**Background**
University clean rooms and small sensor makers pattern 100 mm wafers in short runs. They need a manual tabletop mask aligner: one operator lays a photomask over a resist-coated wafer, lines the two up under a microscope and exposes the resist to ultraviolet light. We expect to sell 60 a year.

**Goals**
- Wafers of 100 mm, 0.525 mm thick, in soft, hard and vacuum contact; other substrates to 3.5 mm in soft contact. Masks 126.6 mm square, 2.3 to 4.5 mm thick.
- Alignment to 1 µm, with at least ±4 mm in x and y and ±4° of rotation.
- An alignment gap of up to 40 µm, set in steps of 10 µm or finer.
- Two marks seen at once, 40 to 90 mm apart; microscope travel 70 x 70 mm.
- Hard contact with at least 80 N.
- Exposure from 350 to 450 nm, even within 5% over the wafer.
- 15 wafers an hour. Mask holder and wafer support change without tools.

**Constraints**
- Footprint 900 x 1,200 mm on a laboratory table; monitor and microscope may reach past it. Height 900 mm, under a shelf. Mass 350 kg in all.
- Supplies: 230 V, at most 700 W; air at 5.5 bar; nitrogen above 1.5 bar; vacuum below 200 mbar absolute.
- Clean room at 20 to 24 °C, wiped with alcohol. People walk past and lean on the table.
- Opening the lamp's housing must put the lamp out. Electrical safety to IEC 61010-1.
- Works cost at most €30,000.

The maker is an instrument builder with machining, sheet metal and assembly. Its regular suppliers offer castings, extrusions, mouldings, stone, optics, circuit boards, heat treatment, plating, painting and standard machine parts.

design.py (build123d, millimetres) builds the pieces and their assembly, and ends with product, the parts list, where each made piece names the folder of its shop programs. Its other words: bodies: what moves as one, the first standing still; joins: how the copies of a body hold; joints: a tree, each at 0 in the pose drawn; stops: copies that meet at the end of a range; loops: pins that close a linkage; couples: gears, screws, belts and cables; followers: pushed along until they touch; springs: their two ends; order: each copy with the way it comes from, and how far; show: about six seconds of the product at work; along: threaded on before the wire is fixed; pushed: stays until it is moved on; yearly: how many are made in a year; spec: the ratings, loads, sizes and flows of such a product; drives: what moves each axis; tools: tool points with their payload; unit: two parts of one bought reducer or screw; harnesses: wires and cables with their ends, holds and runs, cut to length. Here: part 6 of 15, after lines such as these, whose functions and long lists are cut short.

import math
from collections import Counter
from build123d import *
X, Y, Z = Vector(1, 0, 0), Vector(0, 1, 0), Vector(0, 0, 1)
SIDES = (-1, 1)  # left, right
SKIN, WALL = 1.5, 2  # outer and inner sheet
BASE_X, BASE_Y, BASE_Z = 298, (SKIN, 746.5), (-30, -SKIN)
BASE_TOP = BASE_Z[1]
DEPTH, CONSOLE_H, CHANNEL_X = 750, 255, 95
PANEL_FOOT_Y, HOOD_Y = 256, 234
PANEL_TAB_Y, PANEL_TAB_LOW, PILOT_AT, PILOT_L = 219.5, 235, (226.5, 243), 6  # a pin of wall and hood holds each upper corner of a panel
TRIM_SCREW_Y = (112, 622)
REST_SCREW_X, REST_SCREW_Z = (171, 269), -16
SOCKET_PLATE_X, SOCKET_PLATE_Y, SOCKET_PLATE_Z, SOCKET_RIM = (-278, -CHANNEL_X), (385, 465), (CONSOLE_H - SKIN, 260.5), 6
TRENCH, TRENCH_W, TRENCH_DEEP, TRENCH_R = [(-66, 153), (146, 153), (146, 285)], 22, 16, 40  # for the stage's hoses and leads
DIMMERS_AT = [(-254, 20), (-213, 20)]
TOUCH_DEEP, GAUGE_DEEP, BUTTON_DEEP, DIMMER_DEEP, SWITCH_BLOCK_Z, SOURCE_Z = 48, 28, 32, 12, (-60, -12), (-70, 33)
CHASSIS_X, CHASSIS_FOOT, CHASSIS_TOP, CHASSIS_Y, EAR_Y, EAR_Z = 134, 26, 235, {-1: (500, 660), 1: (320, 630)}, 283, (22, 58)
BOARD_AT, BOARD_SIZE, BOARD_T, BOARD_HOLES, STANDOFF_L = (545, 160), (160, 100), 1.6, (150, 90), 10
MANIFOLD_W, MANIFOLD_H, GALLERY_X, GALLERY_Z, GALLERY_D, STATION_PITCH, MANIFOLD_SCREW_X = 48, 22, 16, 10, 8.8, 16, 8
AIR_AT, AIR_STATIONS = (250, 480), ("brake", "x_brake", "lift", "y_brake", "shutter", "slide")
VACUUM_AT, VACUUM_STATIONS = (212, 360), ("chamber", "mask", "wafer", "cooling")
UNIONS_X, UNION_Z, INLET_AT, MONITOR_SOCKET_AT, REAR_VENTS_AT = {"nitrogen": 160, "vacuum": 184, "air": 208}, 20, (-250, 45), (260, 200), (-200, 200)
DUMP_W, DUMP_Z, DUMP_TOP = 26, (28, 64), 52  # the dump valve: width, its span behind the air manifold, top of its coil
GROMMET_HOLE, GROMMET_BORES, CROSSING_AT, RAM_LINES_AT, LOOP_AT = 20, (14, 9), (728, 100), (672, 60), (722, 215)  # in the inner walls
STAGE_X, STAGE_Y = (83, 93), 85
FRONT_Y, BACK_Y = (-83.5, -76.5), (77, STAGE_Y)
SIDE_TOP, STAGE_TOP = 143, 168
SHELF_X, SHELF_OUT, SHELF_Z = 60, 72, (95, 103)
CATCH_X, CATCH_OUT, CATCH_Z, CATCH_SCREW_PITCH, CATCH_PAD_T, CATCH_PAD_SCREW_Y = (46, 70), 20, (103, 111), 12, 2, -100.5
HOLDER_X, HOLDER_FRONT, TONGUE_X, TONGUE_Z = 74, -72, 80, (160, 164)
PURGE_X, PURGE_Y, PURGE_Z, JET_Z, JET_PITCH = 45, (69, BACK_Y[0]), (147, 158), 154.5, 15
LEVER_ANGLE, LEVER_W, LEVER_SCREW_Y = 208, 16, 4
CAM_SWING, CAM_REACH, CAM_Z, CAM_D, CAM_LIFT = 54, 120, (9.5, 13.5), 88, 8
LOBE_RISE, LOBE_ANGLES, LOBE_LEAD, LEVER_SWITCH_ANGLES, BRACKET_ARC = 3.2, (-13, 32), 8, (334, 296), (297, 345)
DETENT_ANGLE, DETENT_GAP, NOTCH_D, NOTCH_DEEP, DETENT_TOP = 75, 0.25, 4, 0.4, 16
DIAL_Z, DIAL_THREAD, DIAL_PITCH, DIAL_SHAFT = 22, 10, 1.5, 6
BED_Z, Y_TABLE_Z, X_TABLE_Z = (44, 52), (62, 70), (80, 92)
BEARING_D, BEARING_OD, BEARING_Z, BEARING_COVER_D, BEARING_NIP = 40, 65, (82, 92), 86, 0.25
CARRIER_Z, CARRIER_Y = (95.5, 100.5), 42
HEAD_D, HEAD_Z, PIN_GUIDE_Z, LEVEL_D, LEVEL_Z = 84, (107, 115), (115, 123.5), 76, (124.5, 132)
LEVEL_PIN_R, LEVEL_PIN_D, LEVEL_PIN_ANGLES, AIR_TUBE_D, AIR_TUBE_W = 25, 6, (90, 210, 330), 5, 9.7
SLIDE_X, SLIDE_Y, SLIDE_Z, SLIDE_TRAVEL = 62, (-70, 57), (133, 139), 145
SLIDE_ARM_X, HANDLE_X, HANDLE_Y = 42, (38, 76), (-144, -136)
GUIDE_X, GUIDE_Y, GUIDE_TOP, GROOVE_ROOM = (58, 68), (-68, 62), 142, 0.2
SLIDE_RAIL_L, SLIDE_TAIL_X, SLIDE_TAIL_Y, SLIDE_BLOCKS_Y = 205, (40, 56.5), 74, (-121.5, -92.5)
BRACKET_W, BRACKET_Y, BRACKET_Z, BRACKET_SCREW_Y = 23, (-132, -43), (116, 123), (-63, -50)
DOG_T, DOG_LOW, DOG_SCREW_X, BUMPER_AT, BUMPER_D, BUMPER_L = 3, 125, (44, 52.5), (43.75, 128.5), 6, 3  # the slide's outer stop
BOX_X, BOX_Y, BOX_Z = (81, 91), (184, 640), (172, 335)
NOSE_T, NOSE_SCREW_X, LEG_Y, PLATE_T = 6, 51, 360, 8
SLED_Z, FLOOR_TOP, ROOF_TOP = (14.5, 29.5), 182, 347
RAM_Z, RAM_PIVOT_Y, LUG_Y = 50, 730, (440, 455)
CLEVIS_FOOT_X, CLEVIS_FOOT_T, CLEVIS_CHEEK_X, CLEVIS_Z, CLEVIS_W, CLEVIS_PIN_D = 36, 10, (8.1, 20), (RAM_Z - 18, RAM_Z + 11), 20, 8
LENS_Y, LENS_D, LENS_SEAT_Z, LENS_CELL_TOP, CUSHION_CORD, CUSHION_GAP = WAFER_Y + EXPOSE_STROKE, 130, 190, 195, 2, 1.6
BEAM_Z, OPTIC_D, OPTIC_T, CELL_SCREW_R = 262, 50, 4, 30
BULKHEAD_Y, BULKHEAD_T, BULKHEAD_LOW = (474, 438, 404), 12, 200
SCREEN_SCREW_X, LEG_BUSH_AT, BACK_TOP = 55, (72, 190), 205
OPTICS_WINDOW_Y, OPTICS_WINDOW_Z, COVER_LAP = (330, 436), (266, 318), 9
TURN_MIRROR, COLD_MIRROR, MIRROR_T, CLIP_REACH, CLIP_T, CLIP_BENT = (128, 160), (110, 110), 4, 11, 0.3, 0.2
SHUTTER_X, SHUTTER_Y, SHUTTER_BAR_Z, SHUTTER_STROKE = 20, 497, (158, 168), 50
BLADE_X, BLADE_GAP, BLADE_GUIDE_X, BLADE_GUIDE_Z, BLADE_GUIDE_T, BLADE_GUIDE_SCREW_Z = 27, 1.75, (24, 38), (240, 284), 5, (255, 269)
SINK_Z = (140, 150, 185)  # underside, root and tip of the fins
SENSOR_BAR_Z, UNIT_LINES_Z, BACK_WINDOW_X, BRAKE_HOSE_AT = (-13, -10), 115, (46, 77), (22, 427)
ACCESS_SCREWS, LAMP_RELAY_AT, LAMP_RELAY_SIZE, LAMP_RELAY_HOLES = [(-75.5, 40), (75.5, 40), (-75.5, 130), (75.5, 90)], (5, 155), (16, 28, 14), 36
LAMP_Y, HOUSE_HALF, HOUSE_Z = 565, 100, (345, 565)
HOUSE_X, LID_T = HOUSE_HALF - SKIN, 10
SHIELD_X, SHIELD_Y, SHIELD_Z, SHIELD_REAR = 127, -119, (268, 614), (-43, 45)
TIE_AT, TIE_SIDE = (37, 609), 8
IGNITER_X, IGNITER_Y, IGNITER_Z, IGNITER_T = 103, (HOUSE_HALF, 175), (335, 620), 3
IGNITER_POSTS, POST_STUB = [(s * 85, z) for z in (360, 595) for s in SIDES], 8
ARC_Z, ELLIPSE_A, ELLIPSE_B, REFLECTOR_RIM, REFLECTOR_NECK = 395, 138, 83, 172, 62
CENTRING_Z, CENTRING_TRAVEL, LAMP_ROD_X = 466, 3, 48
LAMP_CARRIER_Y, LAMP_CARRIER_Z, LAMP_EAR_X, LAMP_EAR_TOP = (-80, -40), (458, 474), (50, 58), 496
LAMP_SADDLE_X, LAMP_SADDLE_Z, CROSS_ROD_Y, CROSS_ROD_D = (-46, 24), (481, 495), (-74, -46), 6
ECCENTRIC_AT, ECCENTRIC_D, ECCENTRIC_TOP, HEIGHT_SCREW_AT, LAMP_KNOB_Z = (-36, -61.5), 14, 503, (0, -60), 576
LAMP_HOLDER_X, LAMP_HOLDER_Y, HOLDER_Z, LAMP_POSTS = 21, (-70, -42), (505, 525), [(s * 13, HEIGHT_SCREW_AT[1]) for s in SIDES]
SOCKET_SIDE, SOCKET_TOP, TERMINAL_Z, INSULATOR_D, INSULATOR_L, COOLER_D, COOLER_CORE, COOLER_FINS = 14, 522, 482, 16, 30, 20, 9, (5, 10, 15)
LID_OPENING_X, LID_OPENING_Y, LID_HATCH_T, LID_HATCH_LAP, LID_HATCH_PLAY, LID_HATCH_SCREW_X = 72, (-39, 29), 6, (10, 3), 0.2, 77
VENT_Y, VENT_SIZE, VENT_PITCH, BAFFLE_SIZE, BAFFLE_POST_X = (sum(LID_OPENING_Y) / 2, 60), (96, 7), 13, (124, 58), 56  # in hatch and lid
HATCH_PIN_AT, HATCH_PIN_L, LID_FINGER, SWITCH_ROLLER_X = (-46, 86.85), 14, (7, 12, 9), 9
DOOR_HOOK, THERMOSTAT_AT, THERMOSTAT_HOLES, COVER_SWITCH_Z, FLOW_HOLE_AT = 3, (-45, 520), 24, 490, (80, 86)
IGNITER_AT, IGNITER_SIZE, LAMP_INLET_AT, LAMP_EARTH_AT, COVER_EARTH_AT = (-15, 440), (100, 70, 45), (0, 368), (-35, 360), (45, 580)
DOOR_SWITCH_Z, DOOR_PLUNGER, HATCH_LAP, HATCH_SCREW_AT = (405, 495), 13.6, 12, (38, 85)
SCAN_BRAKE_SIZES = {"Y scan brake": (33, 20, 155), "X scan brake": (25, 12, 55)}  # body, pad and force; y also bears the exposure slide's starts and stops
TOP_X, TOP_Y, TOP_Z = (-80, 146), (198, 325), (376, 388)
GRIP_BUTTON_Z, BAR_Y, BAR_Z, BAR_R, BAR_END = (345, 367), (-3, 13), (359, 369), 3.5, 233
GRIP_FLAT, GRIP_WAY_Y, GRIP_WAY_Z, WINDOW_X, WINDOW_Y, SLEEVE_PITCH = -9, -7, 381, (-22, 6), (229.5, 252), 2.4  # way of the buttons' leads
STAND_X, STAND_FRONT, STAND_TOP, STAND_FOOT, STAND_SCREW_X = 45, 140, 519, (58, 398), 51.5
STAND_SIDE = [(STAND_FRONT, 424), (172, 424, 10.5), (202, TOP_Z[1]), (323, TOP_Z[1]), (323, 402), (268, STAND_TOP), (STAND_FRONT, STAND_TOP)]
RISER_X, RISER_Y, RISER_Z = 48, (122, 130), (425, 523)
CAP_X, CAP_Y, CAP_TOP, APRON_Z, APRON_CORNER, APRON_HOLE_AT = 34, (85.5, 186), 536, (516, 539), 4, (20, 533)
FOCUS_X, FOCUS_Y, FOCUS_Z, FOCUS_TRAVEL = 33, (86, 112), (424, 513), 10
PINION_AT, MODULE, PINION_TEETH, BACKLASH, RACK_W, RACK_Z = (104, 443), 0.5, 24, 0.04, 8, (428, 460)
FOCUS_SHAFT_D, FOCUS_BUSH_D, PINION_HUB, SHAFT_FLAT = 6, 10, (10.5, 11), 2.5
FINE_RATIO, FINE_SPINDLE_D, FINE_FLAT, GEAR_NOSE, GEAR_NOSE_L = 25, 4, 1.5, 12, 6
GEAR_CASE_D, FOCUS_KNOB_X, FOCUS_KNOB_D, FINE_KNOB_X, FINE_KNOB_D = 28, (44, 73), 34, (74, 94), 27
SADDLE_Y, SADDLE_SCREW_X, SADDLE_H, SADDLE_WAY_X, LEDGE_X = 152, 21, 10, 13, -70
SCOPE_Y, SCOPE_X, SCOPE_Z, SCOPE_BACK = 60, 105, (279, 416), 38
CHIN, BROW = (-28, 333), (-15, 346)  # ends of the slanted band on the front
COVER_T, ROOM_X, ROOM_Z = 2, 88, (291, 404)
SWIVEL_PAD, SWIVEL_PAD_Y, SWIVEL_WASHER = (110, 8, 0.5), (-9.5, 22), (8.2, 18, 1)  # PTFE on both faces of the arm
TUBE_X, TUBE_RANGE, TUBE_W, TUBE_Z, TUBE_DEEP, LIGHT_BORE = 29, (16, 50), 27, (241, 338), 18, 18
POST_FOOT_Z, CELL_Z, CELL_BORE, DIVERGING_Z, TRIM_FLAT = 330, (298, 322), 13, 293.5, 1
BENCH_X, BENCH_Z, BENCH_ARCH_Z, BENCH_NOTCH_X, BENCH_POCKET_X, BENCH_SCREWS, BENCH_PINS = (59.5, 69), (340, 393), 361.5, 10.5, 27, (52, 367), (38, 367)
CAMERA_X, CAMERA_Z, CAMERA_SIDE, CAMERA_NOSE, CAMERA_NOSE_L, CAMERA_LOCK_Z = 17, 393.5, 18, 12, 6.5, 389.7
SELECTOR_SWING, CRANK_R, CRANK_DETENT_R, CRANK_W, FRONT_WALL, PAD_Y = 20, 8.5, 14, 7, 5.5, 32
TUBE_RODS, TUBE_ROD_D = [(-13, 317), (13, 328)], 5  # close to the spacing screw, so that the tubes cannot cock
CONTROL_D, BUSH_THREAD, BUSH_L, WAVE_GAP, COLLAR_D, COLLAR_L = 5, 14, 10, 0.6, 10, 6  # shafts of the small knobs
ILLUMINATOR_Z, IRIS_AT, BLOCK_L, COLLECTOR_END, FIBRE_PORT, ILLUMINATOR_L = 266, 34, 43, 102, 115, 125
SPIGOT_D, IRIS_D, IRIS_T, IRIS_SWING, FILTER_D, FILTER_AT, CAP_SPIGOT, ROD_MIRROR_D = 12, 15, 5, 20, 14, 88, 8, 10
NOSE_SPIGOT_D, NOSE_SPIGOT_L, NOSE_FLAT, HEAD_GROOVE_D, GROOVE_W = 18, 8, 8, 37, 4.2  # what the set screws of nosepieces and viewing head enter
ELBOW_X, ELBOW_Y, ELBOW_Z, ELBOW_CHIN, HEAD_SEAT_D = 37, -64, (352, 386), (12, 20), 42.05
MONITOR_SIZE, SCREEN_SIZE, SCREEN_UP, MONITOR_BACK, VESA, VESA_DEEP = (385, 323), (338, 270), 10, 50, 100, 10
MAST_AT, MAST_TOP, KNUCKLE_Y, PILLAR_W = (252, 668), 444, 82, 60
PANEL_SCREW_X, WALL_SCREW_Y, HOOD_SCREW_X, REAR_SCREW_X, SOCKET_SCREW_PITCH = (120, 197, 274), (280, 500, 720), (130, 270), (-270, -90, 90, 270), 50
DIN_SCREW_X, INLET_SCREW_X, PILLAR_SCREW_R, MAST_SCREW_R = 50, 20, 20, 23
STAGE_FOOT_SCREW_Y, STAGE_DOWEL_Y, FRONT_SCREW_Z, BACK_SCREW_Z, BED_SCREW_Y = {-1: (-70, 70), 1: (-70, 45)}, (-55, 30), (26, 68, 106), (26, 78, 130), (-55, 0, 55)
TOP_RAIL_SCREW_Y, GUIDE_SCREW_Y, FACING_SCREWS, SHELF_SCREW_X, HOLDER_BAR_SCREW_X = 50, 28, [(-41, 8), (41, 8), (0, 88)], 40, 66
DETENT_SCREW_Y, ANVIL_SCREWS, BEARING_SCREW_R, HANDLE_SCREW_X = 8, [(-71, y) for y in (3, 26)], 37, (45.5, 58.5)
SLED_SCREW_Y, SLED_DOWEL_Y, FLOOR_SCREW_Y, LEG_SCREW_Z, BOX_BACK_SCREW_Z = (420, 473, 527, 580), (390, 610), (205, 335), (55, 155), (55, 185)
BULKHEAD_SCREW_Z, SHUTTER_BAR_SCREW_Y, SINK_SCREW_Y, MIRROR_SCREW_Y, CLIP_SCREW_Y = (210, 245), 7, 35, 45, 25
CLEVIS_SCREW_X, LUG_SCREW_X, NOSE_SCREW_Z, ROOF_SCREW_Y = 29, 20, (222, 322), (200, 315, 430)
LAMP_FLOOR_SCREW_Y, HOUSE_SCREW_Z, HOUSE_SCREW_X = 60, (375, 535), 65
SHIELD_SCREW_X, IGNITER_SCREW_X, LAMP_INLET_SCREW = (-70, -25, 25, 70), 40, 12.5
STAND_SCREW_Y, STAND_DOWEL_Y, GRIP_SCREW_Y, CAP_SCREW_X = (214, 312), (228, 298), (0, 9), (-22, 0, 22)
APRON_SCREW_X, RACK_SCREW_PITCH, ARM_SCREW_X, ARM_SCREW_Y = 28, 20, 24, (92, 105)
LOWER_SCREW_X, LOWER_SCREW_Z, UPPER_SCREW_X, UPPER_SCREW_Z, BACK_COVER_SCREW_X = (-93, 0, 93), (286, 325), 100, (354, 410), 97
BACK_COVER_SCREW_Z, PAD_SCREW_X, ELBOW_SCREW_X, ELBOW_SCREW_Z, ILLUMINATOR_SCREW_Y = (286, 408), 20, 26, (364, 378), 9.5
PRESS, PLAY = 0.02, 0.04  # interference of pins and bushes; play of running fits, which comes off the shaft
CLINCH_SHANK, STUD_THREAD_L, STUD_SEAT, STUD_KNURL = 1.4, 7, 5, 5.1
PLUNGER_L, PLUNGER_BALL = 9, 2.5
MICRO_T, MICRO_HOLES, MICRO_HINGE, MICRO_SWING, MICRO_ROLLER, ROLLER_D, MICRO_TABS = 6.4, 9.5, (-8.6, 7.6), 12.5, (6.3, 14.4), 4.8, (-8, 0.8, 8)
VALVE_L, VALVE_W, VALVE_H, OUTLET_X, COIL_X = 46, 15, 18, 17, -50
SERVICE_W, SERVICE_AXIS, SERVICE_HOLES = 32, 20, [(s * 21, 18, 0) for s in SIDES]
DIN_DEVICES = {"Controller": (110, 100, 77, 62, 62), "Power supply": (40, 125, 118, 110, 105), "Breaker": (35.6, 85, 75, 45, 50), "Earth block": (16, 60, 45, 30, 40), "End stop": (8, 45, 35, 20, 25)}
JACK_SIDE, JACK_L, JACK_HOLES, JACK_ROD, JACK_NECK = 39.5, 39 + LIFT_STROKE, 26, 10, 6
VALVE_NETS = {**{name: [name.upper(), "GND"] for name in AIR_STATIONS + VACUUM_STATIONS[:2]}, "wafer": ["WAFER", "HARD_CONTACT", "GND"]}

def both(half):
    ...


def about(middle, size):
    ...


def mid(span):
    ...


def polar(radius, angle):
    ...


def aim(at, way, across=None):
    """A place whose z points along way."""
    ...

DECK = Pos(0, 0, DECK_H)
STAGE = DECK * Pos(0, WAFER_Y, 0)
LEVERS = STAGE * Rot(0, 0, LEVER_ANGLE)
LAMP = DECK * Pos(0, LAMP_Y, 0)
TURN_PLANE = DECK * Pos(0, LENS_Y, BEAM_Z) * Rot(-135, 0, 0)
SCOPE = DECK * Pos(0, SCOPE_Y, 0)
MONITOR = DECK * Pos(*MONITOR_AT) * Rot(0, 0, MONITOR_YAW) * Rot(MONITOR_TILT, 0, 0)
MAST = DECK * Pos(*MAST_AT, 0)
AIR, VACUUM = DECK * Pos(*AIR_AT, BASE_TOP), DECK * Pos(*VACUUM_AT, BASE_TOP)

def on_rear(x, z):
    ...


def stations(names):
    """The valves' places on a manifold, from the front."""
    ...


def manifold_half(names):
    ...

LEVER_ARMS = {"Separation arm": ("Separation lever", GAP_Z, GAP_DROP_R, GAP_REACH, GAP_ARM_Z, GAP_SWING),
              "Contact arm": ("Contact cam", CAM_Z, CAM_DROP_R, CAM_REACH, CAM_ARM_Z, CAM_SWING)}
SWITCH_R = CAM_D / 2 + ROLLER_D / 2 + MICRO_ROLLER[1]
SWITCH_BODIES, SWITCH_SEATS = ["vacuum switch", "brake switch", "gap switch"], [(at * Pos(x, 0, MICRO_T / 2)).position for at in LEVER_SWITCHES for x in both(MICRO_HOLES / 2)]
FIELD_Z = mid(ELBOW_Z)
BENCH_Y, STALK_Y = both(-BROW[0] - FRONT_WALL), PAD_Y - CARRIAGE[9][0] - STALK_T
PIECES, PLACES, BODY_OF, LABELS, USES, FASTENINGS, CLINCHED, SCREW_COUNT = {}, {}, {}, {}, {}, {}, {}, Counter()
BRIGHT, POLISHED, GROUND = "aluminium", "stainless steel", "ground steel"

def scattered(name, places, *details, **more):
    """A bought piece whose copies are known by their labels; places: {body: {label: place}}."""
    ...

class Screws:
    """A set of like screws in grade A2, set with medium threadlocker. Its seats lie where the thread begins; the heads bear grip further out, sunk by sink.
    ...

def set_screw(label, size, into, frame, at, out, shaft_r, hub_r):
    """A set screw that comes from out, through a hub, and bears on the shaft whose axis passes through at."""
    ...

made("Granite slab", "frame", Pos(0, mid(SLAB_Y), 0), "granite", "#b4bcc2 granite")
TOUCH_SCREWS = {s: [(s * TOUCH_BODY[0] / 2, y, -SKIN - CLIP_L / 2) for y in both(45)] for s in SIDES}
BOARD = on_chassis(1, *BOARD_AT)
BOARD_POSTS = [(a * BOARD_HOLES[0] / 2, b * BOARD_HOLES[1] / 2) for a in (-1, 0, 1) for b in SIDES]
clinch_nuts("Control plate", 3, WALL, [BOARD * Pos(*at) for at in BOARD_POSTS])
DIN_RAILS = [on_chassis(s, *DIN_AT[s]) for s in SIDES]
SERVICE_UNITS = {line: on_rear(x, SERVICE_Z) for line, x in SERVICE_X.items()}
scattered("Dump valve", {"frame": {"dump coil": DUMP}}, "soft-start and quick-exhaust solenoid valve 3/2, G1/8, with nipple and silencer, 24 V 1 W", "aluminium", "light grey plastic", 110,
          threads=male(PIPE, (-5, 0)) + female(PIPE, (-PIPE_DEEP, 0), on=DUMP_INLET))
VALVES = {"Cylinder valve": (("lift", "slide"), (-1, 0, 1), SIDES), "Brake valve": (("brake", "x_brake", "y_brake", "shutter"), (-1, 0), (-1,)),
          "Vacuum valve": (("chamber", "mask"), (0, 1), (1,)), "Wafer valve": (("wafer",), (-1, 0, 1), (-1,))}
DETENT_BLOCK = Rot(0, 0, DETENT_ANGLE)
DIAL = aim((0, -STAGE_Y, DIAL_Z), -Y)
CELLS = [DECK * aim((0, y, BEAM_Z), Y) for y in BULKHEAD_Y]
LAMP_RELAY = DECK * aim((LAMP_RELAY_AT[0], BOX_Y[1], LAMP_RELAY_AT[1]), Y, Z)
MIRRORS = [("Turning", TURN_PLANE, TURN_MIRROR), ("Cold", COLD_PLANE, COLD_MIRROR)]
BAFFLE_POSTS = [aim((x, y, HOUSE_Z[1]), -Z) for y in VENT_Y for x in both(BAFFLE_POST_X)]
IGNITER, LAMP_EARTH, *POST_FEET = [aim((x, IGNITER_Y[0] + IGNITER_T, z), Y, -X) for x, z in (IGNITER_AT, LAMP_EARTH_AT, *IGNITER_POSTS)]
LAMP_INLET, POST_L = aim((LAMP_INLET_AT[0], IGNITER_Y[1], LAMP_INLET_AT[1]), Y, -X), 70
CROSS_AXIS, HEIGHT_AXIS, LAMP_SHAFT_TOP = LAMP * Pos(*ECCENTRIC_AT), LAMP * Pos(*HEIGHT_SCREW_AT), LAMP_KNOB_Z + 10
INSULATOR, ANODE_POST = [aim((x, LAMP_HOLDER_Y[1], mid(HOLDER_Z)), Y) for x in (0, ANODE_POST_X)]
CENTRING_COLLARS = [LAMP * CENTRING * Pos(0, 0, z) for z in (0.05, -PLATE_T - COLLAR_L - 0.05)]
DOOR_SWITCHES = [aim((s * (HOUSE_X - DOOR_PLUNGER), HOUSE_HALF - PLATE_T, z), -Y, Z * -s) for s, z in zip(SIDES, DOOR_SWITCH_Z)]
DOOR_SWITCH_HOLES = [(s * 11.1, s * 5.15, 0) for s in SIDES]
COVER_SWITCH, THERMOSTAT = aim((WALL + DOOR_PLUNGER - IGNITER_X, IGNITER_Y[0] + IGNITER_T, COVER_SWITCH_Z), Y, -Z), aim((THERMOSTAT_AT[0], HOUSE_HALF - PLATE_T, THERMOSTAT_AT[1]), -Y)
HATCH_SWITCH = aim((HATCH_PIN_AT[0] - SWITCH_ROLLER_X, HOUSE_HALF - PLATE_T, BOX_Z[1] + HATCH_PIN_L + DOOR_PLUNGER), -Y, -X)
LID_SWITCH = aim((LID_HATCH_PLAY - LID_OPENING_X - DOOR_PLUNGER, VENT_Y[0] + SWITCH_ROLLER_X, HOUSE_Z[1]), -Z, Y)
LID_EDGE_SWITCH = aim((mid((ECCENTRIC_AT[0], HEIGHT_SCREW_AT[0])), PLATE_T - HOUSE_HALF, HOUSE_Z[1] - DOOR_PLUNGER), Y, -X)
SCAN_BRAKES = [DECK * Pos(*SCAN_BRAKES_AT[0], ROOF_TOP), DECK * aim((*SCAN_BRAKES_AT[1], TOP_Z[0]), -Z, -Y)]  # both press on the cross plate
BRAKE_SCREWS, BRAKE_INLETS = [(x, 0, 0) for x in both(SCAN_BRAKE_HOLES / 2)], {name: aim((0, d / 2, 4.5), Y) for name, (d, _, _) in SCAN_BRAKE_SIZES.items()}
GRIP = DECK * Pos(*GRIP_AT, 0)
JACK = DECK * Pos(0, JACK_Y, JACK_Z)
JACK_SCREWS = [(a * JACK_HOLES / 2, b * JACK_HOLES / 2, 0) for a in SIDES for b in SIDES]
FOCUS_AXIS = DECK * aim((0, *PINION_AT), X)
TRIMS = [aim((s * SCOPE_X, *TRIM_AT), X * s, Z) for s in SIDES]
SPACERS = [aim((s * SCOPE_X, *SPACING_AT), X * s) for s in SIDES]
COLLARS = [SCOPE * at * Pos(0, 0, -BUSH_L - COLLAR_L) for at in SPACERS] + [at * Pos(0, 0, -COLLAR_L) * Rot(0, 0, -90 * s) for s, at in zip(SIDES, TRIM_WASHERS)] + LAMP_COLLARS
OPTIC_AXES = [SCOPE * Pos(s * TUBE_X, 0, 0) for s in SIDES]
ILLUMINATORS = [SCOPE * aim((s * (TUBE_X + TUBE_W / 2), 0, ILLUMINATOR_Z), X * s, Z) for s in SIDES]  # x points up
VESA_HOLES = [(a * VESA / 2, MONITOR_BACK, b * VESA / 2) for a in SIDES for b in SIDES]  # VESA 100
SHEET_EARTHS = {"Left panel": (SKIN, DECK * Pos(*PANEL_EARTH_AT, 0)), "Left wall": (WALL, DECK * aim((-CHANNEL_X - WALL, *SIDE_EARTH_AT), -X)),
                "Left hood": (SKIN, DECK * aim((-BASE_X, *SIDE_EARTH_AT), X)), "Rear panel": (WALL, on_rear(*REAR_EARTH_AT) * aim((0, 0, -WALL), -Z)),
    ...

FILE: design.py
scattered("Sheet stud", {body: {f"{sheet} earth": at for sheet, (_, at) in SHEET_EARTHS.items() if BODY_OF[f"{sheet}-1"] == body} for body in ("frame", "exposure unit")},
          "press-in earth stud M4 with knurled shank and nut", "stainless steel", POLISHED, 2.8)
CLINCHED.update({LABELS[f"{sheet} earth"]: (sheet, STUD_SEAT, t, at) for sheet, (t, at) in SHEET_EARTHS.items()})
PILOTS = {f"{side} {sheet}": (t, DECK * aim((s * x, *PILOT_AT), X * s * inward)) for s, side in zip(SIDES, ("Left", "Right"))
          for sheet, t, x, inward in (("wall", WALL, CHANNEL_X + WALL, 1), ("hood", SKIN, BASE_X, -1))}
scattered("Pilot pin", {"frame": {f"{sheet} pilot": at for sheet, (_, at) in PILOTS.items()}}, "self-clinching pilot pin 5 x 8, flush head", "stainless steel", POLISHED, 1.1)
CLINCHED.update({LABELS[f"{sheet} pilot"]: (sheet, STUD_SEAT, t, at) for sheet, (t, at) in PILOTS.items()})
GROMMETS = {"crossing left": (-1, CROSSING_AT), "crossing right": (1, CROSSING_AT), "loop": (1, LOOP_AT), "ram": (1, RAM_LINES_AT)}
for (name, labels), d in zip((("Wide grommet", list(GROMMETS)[:3]), ("Narrow grommet", ["ram"])), GROMMET_BORES):
    scattered(name, {"frame": {f"{label} grommet": DECK * aim((s * CHANNEL_X, *at), X * s) for label in labels for s, at in [GROMMETS[label]]}},
              f"split strain relief grommet for a 20 mm hole, cable {d}, 2 mm panel", "rubber", "black rubber", 2, flexible=True)
SOCKETS = {"Camera": {"JST SH 4": aim((0, CAMERA_SIDE / 2, 4.5), Y)}, "Pressure switch": {"JST PH 3": aim((0, 12, -GAUGE_DEEP), -Z)},
           "Touch panel": {"pluggable 5.08 2": aim((20, -35, -TOUCH_DEEP), -Z), "RJ45": aim((72, 25, -TOUCH_DEEP), -Z)},
           "Light source": {"JST PH 2": aim((6, 0, SOURCE_Z[0]), -Z, Y), "JST PH 3": aim((-6, 0, SOURCE_Z[0]), -Z, Y)},
           "Controller": {"RJ45": aim((-25, 15, DIN_DEVICES["Controller"][2]), Z)}, "Monitor": {"M12 8": aim((-80, MONITOR_BACK + 9, -75), Y)},
           "Dump valve": {"JST PH 2": aim((0, -DUMP_TOP, mid(DUMP_Z)), -Y)},
           **{name: {f"JST PH {len(VALVE_NETS[places[0]])}": aim((COIL_X + 8, 0, VALVE_H + 2), Z)} for name, (places, _, _) in VALVES.items()}}
# A bundle passes a tie mount along its y.
TIE_MOUNTS = {"trench mount": ("Base plate", aim((-22, TRENCH[0][1], BASE_TOP - TRENCH_DEEP), Z, -Y)), "mask mount": ("Stage left", aim((-STAGE_X[0], 95, 33), X, -Z)),
              "floor mount": ("Optics right", aim((BOX_X[0], 262, 206), -X, Z)), "side mount": ("Optics right", aim((BOX_X[0], 475, UNIT_LINES_Z), -X, Z)),
              "shutter mount": ("Optics right", aim((BOX_X[0], 590, UNIT_LINES_Z), -X, Z)), "back mount": ("Optics back", aim((30, BOX_Y[1], UNIT_LINES_Z), Y, Z)),
              "gap mount": ("Optics right", aim((BOX_X[0], BRAKE_HOSE_AT[1], 228), -X)),
              "nozzle mount": ("Optics back", aim((66, BOX_Y[1], 148), Y)), "mains mount": ("Base plate", aim((-175, 420, BASE_TOP), Z)),
              "console mount": ("Base plate", aim((TRENCH[1][0], 212, BASE_TOP - TRENCH_DEEP), Z)), "brake mount": ("Optics roof", aim((-BRAKE_HOSE_AT[0], 395, ROOF_TOP), Z)),
              "overhang mount": ("Stand", aim((-9, STAND_FRONT + 8, STAND_SIDE[0][1]), -Z, -Y)),
              "ledge mount": ("Manipulator plate", Pos(LEDGE_X, 220, TOP_Z[1])), "corner mount": ("Manipulator plate", Pos(LEDGE_X, 314, TOP_Z[1]) * Rot(0, 0, 30)),
              **{f"{label} mount": ("Mast pillar", aim((MAST_AT[0] - PILLAR_W / 2, MAST_AT[1], z), -X, Z)) for label, z in (("crossing", 120), ("monitor", 165), ("unit", 210))},
              **{f"dimmer {k} mount": ("Base plate", aim((x, 320, BASE_TOP), Z)) for k, (x, _) in enumerate(DIMMERS_AT, 1)}}
scattered("Tie mount", {body: {label: DECK * at for label, (on, at) in TIE_MOUNTS.items() if BODY_OF[f"{on}-1"] == body} for body in ("frame", "exposure unit", "manipulator")},
          "screw-on cable tie mount M3", "PA6", "black plastic", 0.6)

# ======== Fastenings: label, screw, the pieces it passes, the piece it goes into, module, seats, way out, grip, counterbore

for s, side in zip(SIDES, ("Left", "Right")):
    low = side.lower()
    Screws(f"{side} trim", "ISO7380 M5x16", f"Side trim, {side} hood", "Base plate", DECK, [(s * BASE_X, y, mid(BASE_Z)) for y in TRIM_SCREW_Y], X * s, SKIN + WALL, finish="blackened steel")
    Screws(f"{side} rest", "ISO4762 M4x12", f"{side} rest, Deck sheet", "Base plate", DECK, [(s * x, SKIN, REST_SCREW_Z) for x in REST_SCREW_X], -Y, 4, 8.5, finish="blackened steel")
    Screws(f"{side} panel", "ISO7380 M4x8", f"{side} panel", "Base plate", DECK, [(s * x, PANEL_FOOT_Y - 9, BASE_TOP) for x in PANEL_SCREW_X], Z, SKIN)
    Screws(f"{side} of touch panel", "ISO7380 M3x8", "Touch panel clamp", "Touch panel", PLACES["Touch panel"][0], TOUCH_SCREWS[s], X * s, 4)
    Screws(f"{side} wall", "ISO7380 M4x8", f"{side} wall", "Base plate", DECK, [(s * (CHANNEL_X + 27), y, BASE_TOP) for y in WALL_SCREW_Y], Z, WALL)
    Screws(f"{side} hood", "ISO7380 M4x8", f"{side} hood", "Rear panel", DECK, [(s * x, DEPTH - SKIN, CONSOLE_H - 13) for x in HOOD_SCREW_X], Y, SKIN, clinched=WALL)
    Screws(f"Stage {low}", "ISO4762 M5x30", "Base plate", f"Stage {low}", STAGE, [(s * mid(STAGE_X), y, BASE_TOP) for y in STAGE_FOOT_SCREW_Y[s]], -Z, 20, 9)
    Screws(f"{side} of front", "ISO7380 M3x16", f"Stage {low}", "Stage front", STAGE, [(s * STAGE_X[0], mid(FRONT_Y), z) for z in FRONT_SCREW_Z], X * s, 10)
    Screws(f"{side} of back", "ISO7380 M3x16", f"Stage {low}", "Stage back", STAGE, [(s * STAGE_X[0], mid(BACK_Y), z) for z in BACK_SCREW_Z], X * s, 10)
    Screws(f"{side} of bed", "ISO4762 M4x12", f"Stage {low}", "Table bed", STAGE, [(s * STAGE_X[0], y, mid(BED_Z)) for y in BED_SCREW_Y], X * s, 5.5, 5)
    Screws(f"{side} top rail", "ISO4762 M4x25", f"{side} top rail", f"Stage {low}", STAGE, [(s * (mid(STAGE_X) - 0.5), y, SIDE_TOP) for y in both(TOP_RAIL_SCREW_Y)], Z, 18, 8)
    Screws(f"{side} guide", "ISO10642 M4x12", "Carrier", f"{side} guide", STAGE, [(s * mid(GUIDE_X), y, CARRIER_Z[1]) for y in both(GUIDE_SCREW_Y)], -Z, 5)
    flank = dict(through=f"Optics {low}", out=X * s, grip=5.5, sink=5, kind="ISO4762 M4x12")
    Screws(f"{side} of sled", into="Sled", frame=DECK, points=[(s * BOX_X[0], y, mid(SLED_Z)) for y in SLED_SCREW_Y], **flank)
    Screws(f"{side} of floor", into="Optics floor", frame=DECK, points=[(s * BOX_X[0], y, FLOOR_TOP - 5) for y in FLOOR_SCREW_Y], **flank)
    Screws(f"{side} of leg", into="Optics leg", frame=DECK, points=[(s * BOX_X[0], LEG_Y + 2 + PLATE_T / 2, z) for z in LEG_SCREW_Z], **flank)
    Screws(f"{side} of optics back", into="Optics back", frame=DECK, points=[(s * BOX_X[0], BOX_Y[1] - PLATE_T / 2, z) for z in BOX_BACK_SCREW_Z], **{**flank, "kind": "ISO4762 M3x12"})
    Screws(f"{side} of bulkheads", into="Bulkhead", frame=DECK, points=[(s * BOX_X[0], y + BULKHEAD_T / 2, z) for y in BULKHEAD_Y for z in BULKHEAD_SCREW_Z], **flank)
    Screws(f"{side} of shutter bar", into="Shutter bar", frame=DECK, points=[(s * BOX_X[0], SHUTTER_Y + d, mid(SHUTTER_BAR_Z)) for d in both(SHUTTER_BAR_SCREW_Y)], **flank)
    Screws(f"{side} of sink", into="Heat sink", frame=LAMP, points=[(s * BOX_X[0], y, mid(SINK_Z[:2])) for y in both(SINK_SCREW_Y)], **flank)
    for (name, plane, _), ys in zip(MIRRORS, [both(MIRROR_SCREW_Y)] + [[MIRROR_SCREW_Y]] * (s > 0)):
        Screws(f"{side} of {name.lower()} mirror", into=f"{name} mirror plate", frame=plane, points=[(s * BOX_X[0], y, -5) for y in ys], **flank)
    Screws(f"{side} door back", "ISO7380 M4x8", "Lamp door", "Lamp back", LAMP, [(s * HOUSE_X, HOUSE_HALF - PLATE_T / 2, z) for z in HOUSE_SCREW_Z], X * s, SKIN)
    Screws(f"{side} of tie bar", "ISO7380 M3x8", "Heat shield", "Tie bar", LAMP, [(s * (SHIELD_X - SKIN), *TIE_AT)], X * s, SKIN)
Screws("Rear panel", "ISO7380 M4x8", "Rear panel", "Base plate", DECK, [(x, BASE_Y[1], mid(BASE_Z)) for x in REAR_SCREW_X], Y, WALL)
Screws("Socket plate", "ISO7380 M4x12", "Socket plate", "Left wall", DECK, [(-CHANNEL_X - 13, y, SOCKET_PLATE_Z[0]) for y in about(mid(SOCKET_PLATE_Y), SOCKET_SCREW_PITCH)], Z, 7, clinched=WALL)
for s, name, rail in zip(SIDES, ("Mains plate", "Control plate"), DIN_RAILS):
    Screws(name, "ISO7380 M4x8", name, "Base plate", DECK, [(s * (CHASSIS_X + 17), y, BASE_TOP) for y in (CHASSIS_Y[s][0] + 15, mid(CHASSIS_Y[s]), CHASSIS_Y[s][1] - 15)], Z, WALL)
    Screws(f"Rail on {name}", "ISO7380 M4x8", "Hat rail", name, rail, [(x, 0, 0) for x in both(DIN_SCREW_X)], Z, 1, clinched=WALL)
Screws("Interface board", "ISO7380 M3x6", "Interface board", LABELS["0 board post"], BOARD, [(*at, STANDOFF_L) for at in BOARD_POSTS], Z, BOARD_T)
Screws("Mains inlet", "ISO10642 M3x8", "Mains inlet", "Rear panel", on_rear(*INLET_AT), [(x, 0, 0) for x in both(INLET_SCREW_X)], Z, 3, clinched=WALL)
Screws("Filter regulator", "ISO7380 M4x8", "Filter regulator", "Rear panel", Location(), [(unit * Pos(at)).position for unit in SERVICE_UNITS.values() for at in SERVICE_HOLES], Y, 2, clinched=WALL)
for name, frame, names, valves in (("Air manifold", AIR, AIR_STATIONS, 6), ("Vacuum manifold", VACUUM, VACUUM_STATIONS, 3)):
    Screws(name, "ISO4762 M3x30", name, "Base plate", frame, [(s * MANIFOLD_SCREW_X, s * (manifold_half(names) - 6), 0) for s in SIDES], Z, MANIFOLD_H)
    Screws(f"Valves on {name}", "ISO4762 M3x25", "", name, frame,
           [at.position + X * x for at in list(stations(names).values())[:valves] for x in both(MANIFOLD_SCREW_X)], Z, VALVE_H)
Screws("Stage facing", "ISO7380 M3x6", "Stage facing", "Stage front", STAGE, [(x, FRONT_Y[0], z) for x, z in FACING_SCREWS], -Y, SKIN, 0, 7)
Screws("Shelf", "ISO10642 M4x16", "Stage front, Stage facing", "Shelf", STAGE, [(x, -STAGE_Y, mid(SHELF_Z)) for x in both(SHELF_SCREW_X)], Y, 8.5)
Screws("Slide catch", "ISO10642 M3x16", "Stage front, Stage facing", "Slide catch", STAGE, [(x, -STAGE_Y, mid(CATCH_Z)) for x in about(mid(CATCH_X), CATCH_SCREW_PITCH)], Y, 8.5)
Screws("Catch pad", "ISO7380 M3x6", "Catch pad", "Slide catch", STAGE, [(x, CATCH_PAD_SCREW_Y, CATCH_Z[1]) for x in about(mid(CATCH_X), CATCH_SCREW_PITCH)], Z, CATCH_PAD_T, 0, CATCH_Z[1] - CATCH_Z[0])
Screws("Holder bar", "ISO10642 M3x20", "Holder bar", "Mask holder", STAGE, [(x, HOLDER_FRONT, TONGUE_Z[1]) for x in both(HOLDER_BAR_SCREW_X)], -Y, STAGE_Y + HOLDER_FRONT)
Screws("Purge bar", "ISO4762 M3x10", "Purge bar", "Stage back", STAGE, [(x, BACK_Y[0], mid(PURGE_Z)) for x in both(PURGE_X - 5)], -Y, 4.5, 4, 8)
for name, (parent, zs, root, *_) in LEVER_ARMS.items():
    Screws(name, "ISO4762 M3x10", parent, name, LEVERS, [(root, y, zs[0]) for y in both(LEVER_SCREW_Y)], Z, zs[1] - zs[0])
Screws("Detent block", "ISO4762 M4x25", "Detent block", "Base plate", STAGE * DETENT_BLOCK, [((CAM_D + PLUNGER_L) / 2 + DETENT_GAP, y, BASE_TOP) for y in both(DETENT_SCREW_Y)], Z, DETENT_TOP - BASE_TOP)
Screws("Switch bracket", "ISO4762 M4x12", "Switch bracket", "Base plate", STAGE, [(*polar(SWITCH_R, a), BASE_TOP) for a in about(mid(BRACKET_ARC), 12)], Z, 5, 5)
Screws("Microswitch", "ISO4762 M2x10", "", "Switch bracket", STAGE, SWITCH_SEATS[:4], Z, MICRO_T)
Screws("Gap switch", "ISO4762 M2x10", "", "Base plate", STAGE, SWITCH_SEATS[4:], Z, MICRO_T)
set_screw("Dial knob", "M3x3", "Dial knob", STAGE * DIAL, (0, 0, 20), -Y, DIAL_SHAFT / 2, 18)
Screws("Y anvil", "ISO4762 M4x25", "Y anvil", "Y table", STAGE, [(*at, Y_TABLE_Z[1]) for at in ANVIL_SCREWS], Z, 18, 5, 8)
Screws("Bearing cover", "ISO10642 M3x8", "Bearing cover", "X table", STAGE, [(*polar(BEARING_SCREW_R, a), X_TABLE_Z[1] - BEARING_NIP) for a in range(0, 360, 90)], Z, 3 + BEARING_NIP)
Screws("Pin guide", "ISO4762 M3x10", "Pin guide", "Head body", STAGE, [(*polar(HEAD_D / 2 - 5, a + 78), HEAD_Z[1]) for a in LEVEL_PIN_ANGLES], Z, 5, 5, 8)
Screws("Slide handle", "ISO10642 M3x16", "Slide handle", "Transport slide", STAGE, [(x, HANDLE_Y[1], mid(SLIDE_Z)) for x in HANDLE_SCREW_X], -Y, 8)
Screws("Slide dog", "ISO10642 M3x8", "Slide dog", "Transport slide", STAGE, [(x, SLIDE_TAIL_Y, mid(SLIDE_Z)) for x in DOG_SCREW_X], Y, DOG_T)
Screws("Slide bracket", "ISO7380 M4x12", "Slide bracket", "Right guide", STAGE, [(mid(GUIDE_X), y, BRACKET_Z[1]) for y in BRACKET_SCREW_Y], -Z, BRACKET_Z[1] - BRACKET_Z[0])  # low heads pass over the stage front
Screws("Ram clevis", "ISO4762 M5x20", "Ram clevis", "Base plate", DECK, [(x, RAM_PIVOT_Y, BASE_TOP) for x in both(CLEVIS_SCREW_X)], Z, CLEVIS_FOOT_T)
set_screw("Clevis pin", "M4x6", "Ram clevis", DECK, (14, RAM_PIVOT_Y, RAM_Z), Z, (8 - PLAY) / 2, 11)
Screws("Ram lug", "ISO4762 M5x20", "Ram lug", "Sled", DECK, [(x, mid(LUG_Y), SLED_Z[1]) for x in both(LUG_SCREW_X)], Z, 10, 0, 15)
Screws("Optics nose", "ISO10642 M4x12", "Optics nose", "Optics left", DECK, [(-mid(BOX_X) + 0.5, BOX_Y[0], z) for z in NOSE_SCREW_Z], -Y, NOSE_T)
Screws("Optics nose right", "ISO10642 M4x12", "Optics nose", "Optics right", DECK, [(mid(BOX_X) - 0.5, BOX_Y[0], z) for z in NOSE_SCREW_Z], -Y, NOSE_T)
Screws("Optics nose foot", "ISO10642 M3x16", "Optics nose", "Optics floor", DECK, [(x, BOX_Y[0], mid((BOX_Z[0], FLOOR_TOP))) for x in both(NOSE_SCREW_X)], -Y, NOSE_T)
for s, name in zip(SIDES, ("Optics left", "Optics right")):
    Screws(f"Roof on {name}", "ISO4762 M4x12", "Optics roof", name, DECK, [(s * mid(BOX_X), y, BOX_Z[1]) for y in ROOF_SCREW_Y], Z, 4.5, 8)
    Screws(f"Lamp floor on {name}", "ISO4762 M4x12", "Lamp floor", name, LAMP, [(s * mid(BOX_X), y, BOX_Z[1]) for y in both(LAMP_FLOOR_SCREW_Y)], Z, 5.5, 5)
Screws("Front lens ring", "ISO4762 M3x25", "Front lens ring, Front lens cell", "Optics floor", DECK * Pos(0, LENS_Y, 0),
       [(*polar(LENS_D / 2 + 6, a), FLOOR_TOP) for a in range(45, 360, 90)], Z, LENS_CELL_TOP - FLOOR_TOP + WALL, 0, FLOOR_TOP - BOX_Z[0])
Screws("Light screen", "ISO7380 M3x8", "Light screen", "Bulkhead", DECK, [(x, y + BULKHEAD_T / 2, BULKHEAD_LOW) for y in BULKHEAD_Y for x in both(SCREEN_SCREW_X)], -Z, SKIN)
Screws("Optics cover", "ISO7380 M3x6", "Optics cover", "Optics left", DECK,
       [(-BOX_X[1], y + s * COVER_LAP / 2, z) for s, y in zip(SIDES, OPTICS_WINDOW_Y) for z in OPTICS_WINDOW_Z], -X, SKIN)
Screws("Blade guide", "ISO4762 M3x10", "Blade guide", "Bulkhead-1", DECK,
       [(x, BULKHEAD_Y[0] + BULKHEAD_T, z) for x in both(BLADE_GUIDE_X[1] - 5) for z in BLADE_GUIDE_SCREW_Z], Y, BLADE_GUIDE_T)
for name, plane, size in MIRRORS:
    Screws(f"{name} mirror", "ISO7380 M3x6", "Mirror clip", f"{name} mirror plate", plane,
           [(s * (size[0] / 2 + CLIP_REACH), y, -CLIP_BENT) for s in SIDES for y in both(CLIP_SCREW_Y)], Z, CLIP_T, 0, 10)
for k, cell in enumerate(CELLS, 1):
    Screws(f"Lens ring-{k}", "ISO7380 M3x8", "Lens ring", f"Bulkhead-{k}", cell, [(*polar(CELL_SCREW_R, a), 0) for a in (90, 210, 330)], -Z, WALL, 0, BULKHEAD_T)
Screws("Sensor bar", "ISO7380 M3x8", "Sensor bar", "Turning mirror plate", TURN_PLANE, [(x, 0, SENSOR_BAR_Z[1]) for x in both(BOX_X[0] - 9)], -Z, 3, 0, 10)
for label, (name, at) in TIE_MOUNTS.items():
    Screws(label, "ISO7380 M3x6", "Tie mount", name, DECK * at, [(0, -9, 0)], Z, 2)
for s, name in zip(SIDES, ("Lamp front", "Lamp back")):
    Screws(f"{name} foot", "ISO10642 M3x16", "Lamp floor", name, LAMP, [(x, s * (HOUSE_HALF - 4.5), HOUSE_Z[0]) for x in (-HOUSE_SCREW_X, 0, HOUSE_SCREW_X)], -Z, 10)
    Screws(f"{name} head", "ISO10642 M3x16", "Lamp lid", name, LAMP, [(x, s * (HOUSE_HALF - 4.5), HOUSE_Z[1]) for x in both(HOUSE_SCREW_X)], Z, LID_T)
Screws("Reflector", "ISO7380 M3x8", "Reflector", "Lamp floor", LAMP, [(*polar(REFLECTOR_RIM / 2 - 4, a), HOUSE_Z[0]) for a in (0, 120, 240)], Z, 2)
Screws("Heat shield", "ISO7380 M4x8", "Heat shield", "Optics roof", LAMP, [(x, SHIELD_Y + 10, ROOF_TOP) for x in SHIELD_SCREW_X], Z, SKIN)
Screws("Igniter plate", "ISO7380 M4x8", "Igniter plate", "Lamp back", LAMP, [(x, HOUSE_HALF, z) for x in both(HOUSE_SCREW_X) for z in HOUSE_SCREW_Z], Y, IGNITER_T)
Screws("Igniter cover", "ISO7380 M4x8", "Igniter cover", "Igniter post", LAMP, [(x, IGNITER_Y[0] + IGNITER_T + POST_L, z) for x, z in IGNITER_POSTS], Y, WALL)
Screws("Igniter", "ISO7380 M4x12", "Igniter, Igniter plate", "Lamp back", LAMP * IGNITER,
       [(a * IGNITER_SCREW_X, b * (IGNITER_SIZE[1] / 2 + 6), -IGNITER_T) for a in SIDES for b in SIDES], Z, IGNITER_T + 3.5)
Screws("Lamp inlet", "ISO7380 M3x8", "Lamp inlet", "Igniter cover", LAMP * LAMP_INLET, [(a * LAMP_INLET_SCREW, b * LAMP_INLET_SCREW, 0) for a in SIDES for b in SIDES], Z, 3, clinched=WALL)
Screws("Door interlock", "ISO4762 M3x16", "Door interlock", "Lamp back", LAMP, [(at * Pos(hole)).position for at in DOOR_SWITCHES + [HATCH_SWITCH] for hole in DOOR_SWITCH_HOLES], -Y, 10.3, 0, PLATE_T)
Screws("Lamp hatch", "ISO7380 M4x8", "Lamp hatch", "Lamp floor", LAMP, [(x, HATCH_SCREW_AT[1], BOX_Z[1]) for x in both(HATCH_SCREW_AT[0])], -Z, WALL, 0, HOUSE_Z[0] - BOX_Z[1])
Screws("Hatch pin", "ISO7380 M3x16", "", "Lamp hatch", LAMP, [(*HATCH_PIN_AT, BOX_Z[1] - WALL)], -Z, 0, clinched=WALL)
Screws("Hatch foot", "ISO7380 M4x8", "Lamp hatch", "Optics back", DECK, [(x, BOX_Y[1], BACK_TOP - HATCH_LAP / 2) for x in both(HATCH_SCREW_AT[0])], Y, WALL, 0, PLATE_T)
Screws("Shutter cover", "ISO7380 M4x8", "Shutter cover", "Optics back", DECK, [(x, BOX_Y[1], z) for x, z in ACCESS_SCREWS], Y, WALL, 0, PLATE_T)
Screws("Lamp relay", "ISO7380 M3x8", "Lamp relay", "Optics back", LAMP_RELAY, [(0, y, 0) for y in both(LAMP_RELAY_HOLES / 2)], Z, 2, 0, PLATE_T)
Screws("Lid hatch", "ISO4762 M4x12", "Lid hatch", "Lamp lid", LAMP, [(x, VENT_Y[0], HOUSE_Z[1] + LID_T) for x in both(LID_HATCH_SCREW_X)], Z, LID_HATCH_T, 0, LID_T)
Screws("Lid interlock", "ISO4762 M3x16", "", "Lamp lid", LAMP * LID_SWITCH, DOOR_SWITCH_HOLES, Z, 10.3, 0, LID_T)
Screws("Lid edge interlock", "ISO4762 M3x16", "", "Lamp front", LAMP * LID_EDGE_SWITCH, DOOR_SWITCH_HOLES, Z, 10.3, 0, PLATE_T)
for k, posts in enumerate((BAFFLE_POSTS[:2], BAFFLE_POSTS[2:]), 1):
    Screws(f"Light baffle-{k}", "ISO7380 M3x6", "Light baffle", LABELS["0 baffle post"], LAMP, [(at * Pos(0, 0, STANDOFF_L)).position for at in posts], -Z, SKIN)
Screws("Cover interlock", "ISO4762 M3x25", "Door interlock, Igniter plate", "Lamp back", LAMP * COVER_SWITCH, [(x, y, -IGNITER_T) for x, y, _ in DOOR_SWITCH_HOLES], Z, 10.3 + IGNITER_T, 0, PLATE_T)
Screws("Thermal cut-out", "ISO7380 M3x6", "Thermal cut-out", "Lamp back", LAMP * THERMOSTAT, [(x, 0, 0) for x in both(THERMOSTAT_HOLES / 2)], Z, 1, 0, PLATE_T)
Screws("Socket jaw", "ISO10642 M4x12", "Socket jaw", "Lamp insulator-1", LAMP * INSULATOR, [(0, 0, INSULATOR_L)], Z, -LAMP_HOLDER_Y[1] - INSULATOR_L - SOCKET_SIDE / 2)
set_screw("Lamp eccentric", "M3x3", "Lamp eccentric", CROSS_AXIS, (0, 0, ECCENTRIC_TOP - 4), Y, CONTROL_D / 2, ECCENTRIC_D / 2 + CENTRING_TRAVEL)
for k, y in enumerate(CROSS_ROD_Y, 1):
    set_screw(f"Cross rod-{k}", "M3x3", "Lamp carrier", LAMP, (mid(LAMP_EAR_X), y, mid(LAMP_SADDLE_Z)), Z, (CROSS_ROD_D - PLAY) / 2, LAMP_EAR_TOP - mid(LAMP_SADDLE_Z))
for k, at in enumerate(PLACES["Lamp knob"], 1):
    set_screw(f"Lamp knob-{k}", "M3x3", f"Lamp knob-{k}", at, (0, 0, 2.5), Y, CONTROL_D / 2, 6)
for k, at in enumerate(CENTRING_COLLARS, 1):
    set_screw(f"Centring collar-{k}", "M3x3", f"Centring collar-{k}", at, (0, 0, COLLAR_L / 2), Y, 3, 7)
set_screw("Centring knob", "M3x3", "Centring knob", PLACES["Centring knob"][0], (0, 0, 2.5), Y, 3, 9)
for name, plate, at in zip(SCAN_BRAKE_SIZES, ("Optics roof", "Manipulator plate"), SCAN_BRAKES):
    Screws(name, "ISO10642 M3x16", plate, name, at, BRAKE_SCREWS, -Z, TOP_Z[1] - TOP_Z[0])
Screws("Stand", "ISO4762 M5x20", "Stand", "Manipulator plate", DECK, [(s * STAND_SCREW_X, y, TOP_Z[1]) for s in SIDES for y in STAND_SCREW_Y], Z, 10, 0, 12)
Screws("Grip", "ISO4762 M4x25", "Grip", "Manipulator plate", GRIP, [(GRIP_FLAT, y, mid(TOP_Z)) for y in GRIP_SCREW_Y], X, 16.5, 10)
Screws("Grip bar", "ISO4762 M4x25", "Grip", "Grip bar", GRIP, [(6, mid(BAR_Y), BAR_Z[0])], -Z, 17, 45, 10)
Screws("Lift cylinder", "ISO4762 M5x30", "Stand", "Lift cylinder", JACK, JACK_SCREWS, -Z, 22.5, 30)
Screws("Lift rod", "ISO4762 M6x16", "Riser cap", "Lift cylinder rod", JACK, [(0, 0, JACK_L + JACK_NECK)], Z, 6.5, 7)
Screws("Riser cap", "ISO4762 M4x25", "Riser cap", "Riser", DECK, [(x, mid(RISER_Y), RISER_Z[1]) for x in CAP_SCREW_X], Z, 11, 3)
Screws("Cap apron", "ISO7380 M4x8", "Cap apron", "Riser cap", DECK, [(x, CAP_Y[0], CAP_TOP - 7) for x in both(APRON_SCREW_X)], -Y, 3)
Screws("Cable saddle", "ISO7380 M3x16", "Cable saddle", "Riser cap", DECK, [(x, SADDLE_Y, CAP_TOP) for x in both(SADDLE_SCREW_X)], Z, SADDLE_H)
Screws("Focus rack", "ISO4762 M3x10", "Riser", "Focus rack", DECK, [(0, RISER_Y[0], z) for z in about(mid(RACK_Z), RACK_SCREW_PITCH)], Y, 4.5, 4)
set_screw("Focus pinion", "M3x3", "Focus pinion", FOCUS_AXIS, (0, 0, PINION_HUB[1] - 3.5), X, SHAFT_FLAT, PINION_HUB[0] / 2)
set_screw("Focus knob", "M4x6", "Focus knob", FOCUS_AXIS, (0, 0, mid(FOCUS_KNOB_X)), X, SHAFT_FLAT, FOCUS_KNOB_D / 2)
set_screw("Fine knob", "M3x3", "Fine knob", FOCUS_AXIS, (0, 0, mid(FINE_KNOB_X) - 2), X, FINE_FLAT, FINE_KNOB_D / 2)

for k, (s, tube) in enumerate(zip(SIDES, ("Left tube", "Right tube")), 1):
    set_screw(f"Spacing knob-{k}", "M3x3", f"Spacing knob-{k}", SCOPE * SPACERS[k - 1], (0, 0, 11), X, CONTROL_D / 2, 6)
    set_screw(f"Trim knob-{k}", "M3x3", f"Trim knob-{k}", SCOPE * TRIMS[k - 1], (0, 0, 15), X, TRIM_FLAT, 4.5)
    set_screw(f"Prism post-{k}", "M3x3", tube, OPTIC_AXES[k - 1], (0, 0, TUBE_Z[1] - 4), Y, (LIGHT_BORE - PLAY) / 2, TUBE_DEEP)
    set_screw(f"Turret-{k}", "M4x6", tube, OPTIC_AXES[k - 1], (0, 0, TUBE_Z[0] + NOSE_SPIGOT_L / 2), Y, NOSE_FLAT, TUBE_W / 2)
    set_screw(f"Camera-{k}", "M3x3", "Prism bench", SCOPE, (s * CAMERA_X, 0, CAMERA_LOCK_Z), Y, (CAMERA_NOSE - PLAY) / 2, BENCH_Y[1])
    set_screw(f"Mirror cap-{k}", "M3x3", f"Collector tube-{k}", ILLUMINATORS[k - 1], (0, 0, COLLECTOR_END - CAP_SPIGOT / 2), -X, (FILTER_D - PLAY) / 2, 11.5)
    Screws(f"Illuminator-{k}", "ISO4762 M3x30", tube, f"Illuminator-{k}", ILLUMINATORS[k - 1], [(0, y, 0) for y in both(ILLUMINATOR_SCREW_Y)], -Z, TUBE_W - 3.5, 4)
for k, at in enumerate(COLLARS, 1):
    set_screw(f"Shaft collar-{k}", "M3x3", f"Shaft collar-{k}", at, (0, 0, COLLAR_L / 2), X, CONTROL_D / 2 - PLAY / 2, COLLAR_D / 2)
for k, (at, s, face) in enumerate(zip(TUBE_RODS, SIDES, (CHIN[0], SCOPE_BACK)), 1):
    set_screw(f"Tube rod-{k}", "M4x6", "Microscope body", SCOPE, (mid((ROOM_X, SCOPE_X)), *at), Y * s, (TUBE_ROD_D - PLAY) / 2, abs(face - at[0]))
Screws("Swivel arm", "ISO10642 M4x16", "Swivel arm", "Focus block", DECK, [(x, y, FOCUS_Z[0]) for x in both(ARM_SCREW_X) for y in ARM_SCREW_Y], -Z, FOCUS_Z[0] - SCOPE_Z[1] - SWIVEL_PAD[2])
Screws("Lower cover", "ISO7380 M3x6", "Lower cover", "Microscope body", SCOPE, [(x, CHIN[0], z) for x in LOWER_SCREW_X for z in LOWER_SCREW_Z], -Y, COVER_T)
Screws("Upper cover", "ISO7380 M3x6", "Upper cover", "Microscope body", SCOPE, [(x, BROW[0], z) for x in both(UPPER_SCREW_X) for z in UPPER_SCREW_Z], -Y, COVER_T)
Screws("Back cover", "ISO7380 M3x6", "Back cover", "Microscope body", SCOPE, [(x, SCOPE_BACK, z) for x in both(BACK_COVER_SCREW_X) for z in BACK_COVER_SCREW_Z], Y, COVER_T)
Screws("Rail pad", "ISO7380 M3x6", "Back cover", "Rail pad", SCOPE, [(x, SCOPE_BACK, FIELD_Z) for x in both(PAD_SCREW_X)], Y, COVER_T, 0, SCOPE_BACK - PAD_Y)
Screws("Prism bench", "ISO4762 M3x16", "Prism bench", "Microscope body", SCOPE, [(x, BENCH_Y[0], BENCH_SCREWS[1]) for x in both(BENCH_SCREWS[0])], Y, 11, 8, FRONT_WALL)
Screws("Head elbow", "ISO10642 M4x16", "Microscope body, Upper cover", "Head elbow", SCOPE, [(x, BROW[0] - COVER_T, z) for x in both(ELBOW_SCREW_X) for z in ELBOW_SCREW_Z], Y, FRONT_WALL + COVER_T)
for s, side in zip(SIDES, ("Left", "Right")):
    set_screw(f"{side} of viewing head", "M4x6", "Head elbow", SCOPE, (s * 16, ELBOW_Y, ELBOW_Z[1] - 4), X * s, HEAD_GROOVE_D / 2 - 16, ELBOW_X - 16)
Screws("Mast pillar", "ISO4762 M6x30", "Base plate", "Mast pillar", MAST, [(*polar(PILLAR_SCREW_R, a), BASE_TOP) for a in (30, 150, 270)], -Z, 18, 11)
Screws("Monitor mast", "ISO4762 M5x20", "Monitor mast, Right hood", "Mast pillar", MAST, [(*polar(MAST_SCREW_R, a), CONSOLE_H - SKIN) for a in (0, 120, 240)], Z, 8 + SKIN)
Screws("Monitor", "ISO7380 M4x12", "Monitor hinge", "Monitor", MONITOR, VESA_HOLES, Y, 3)
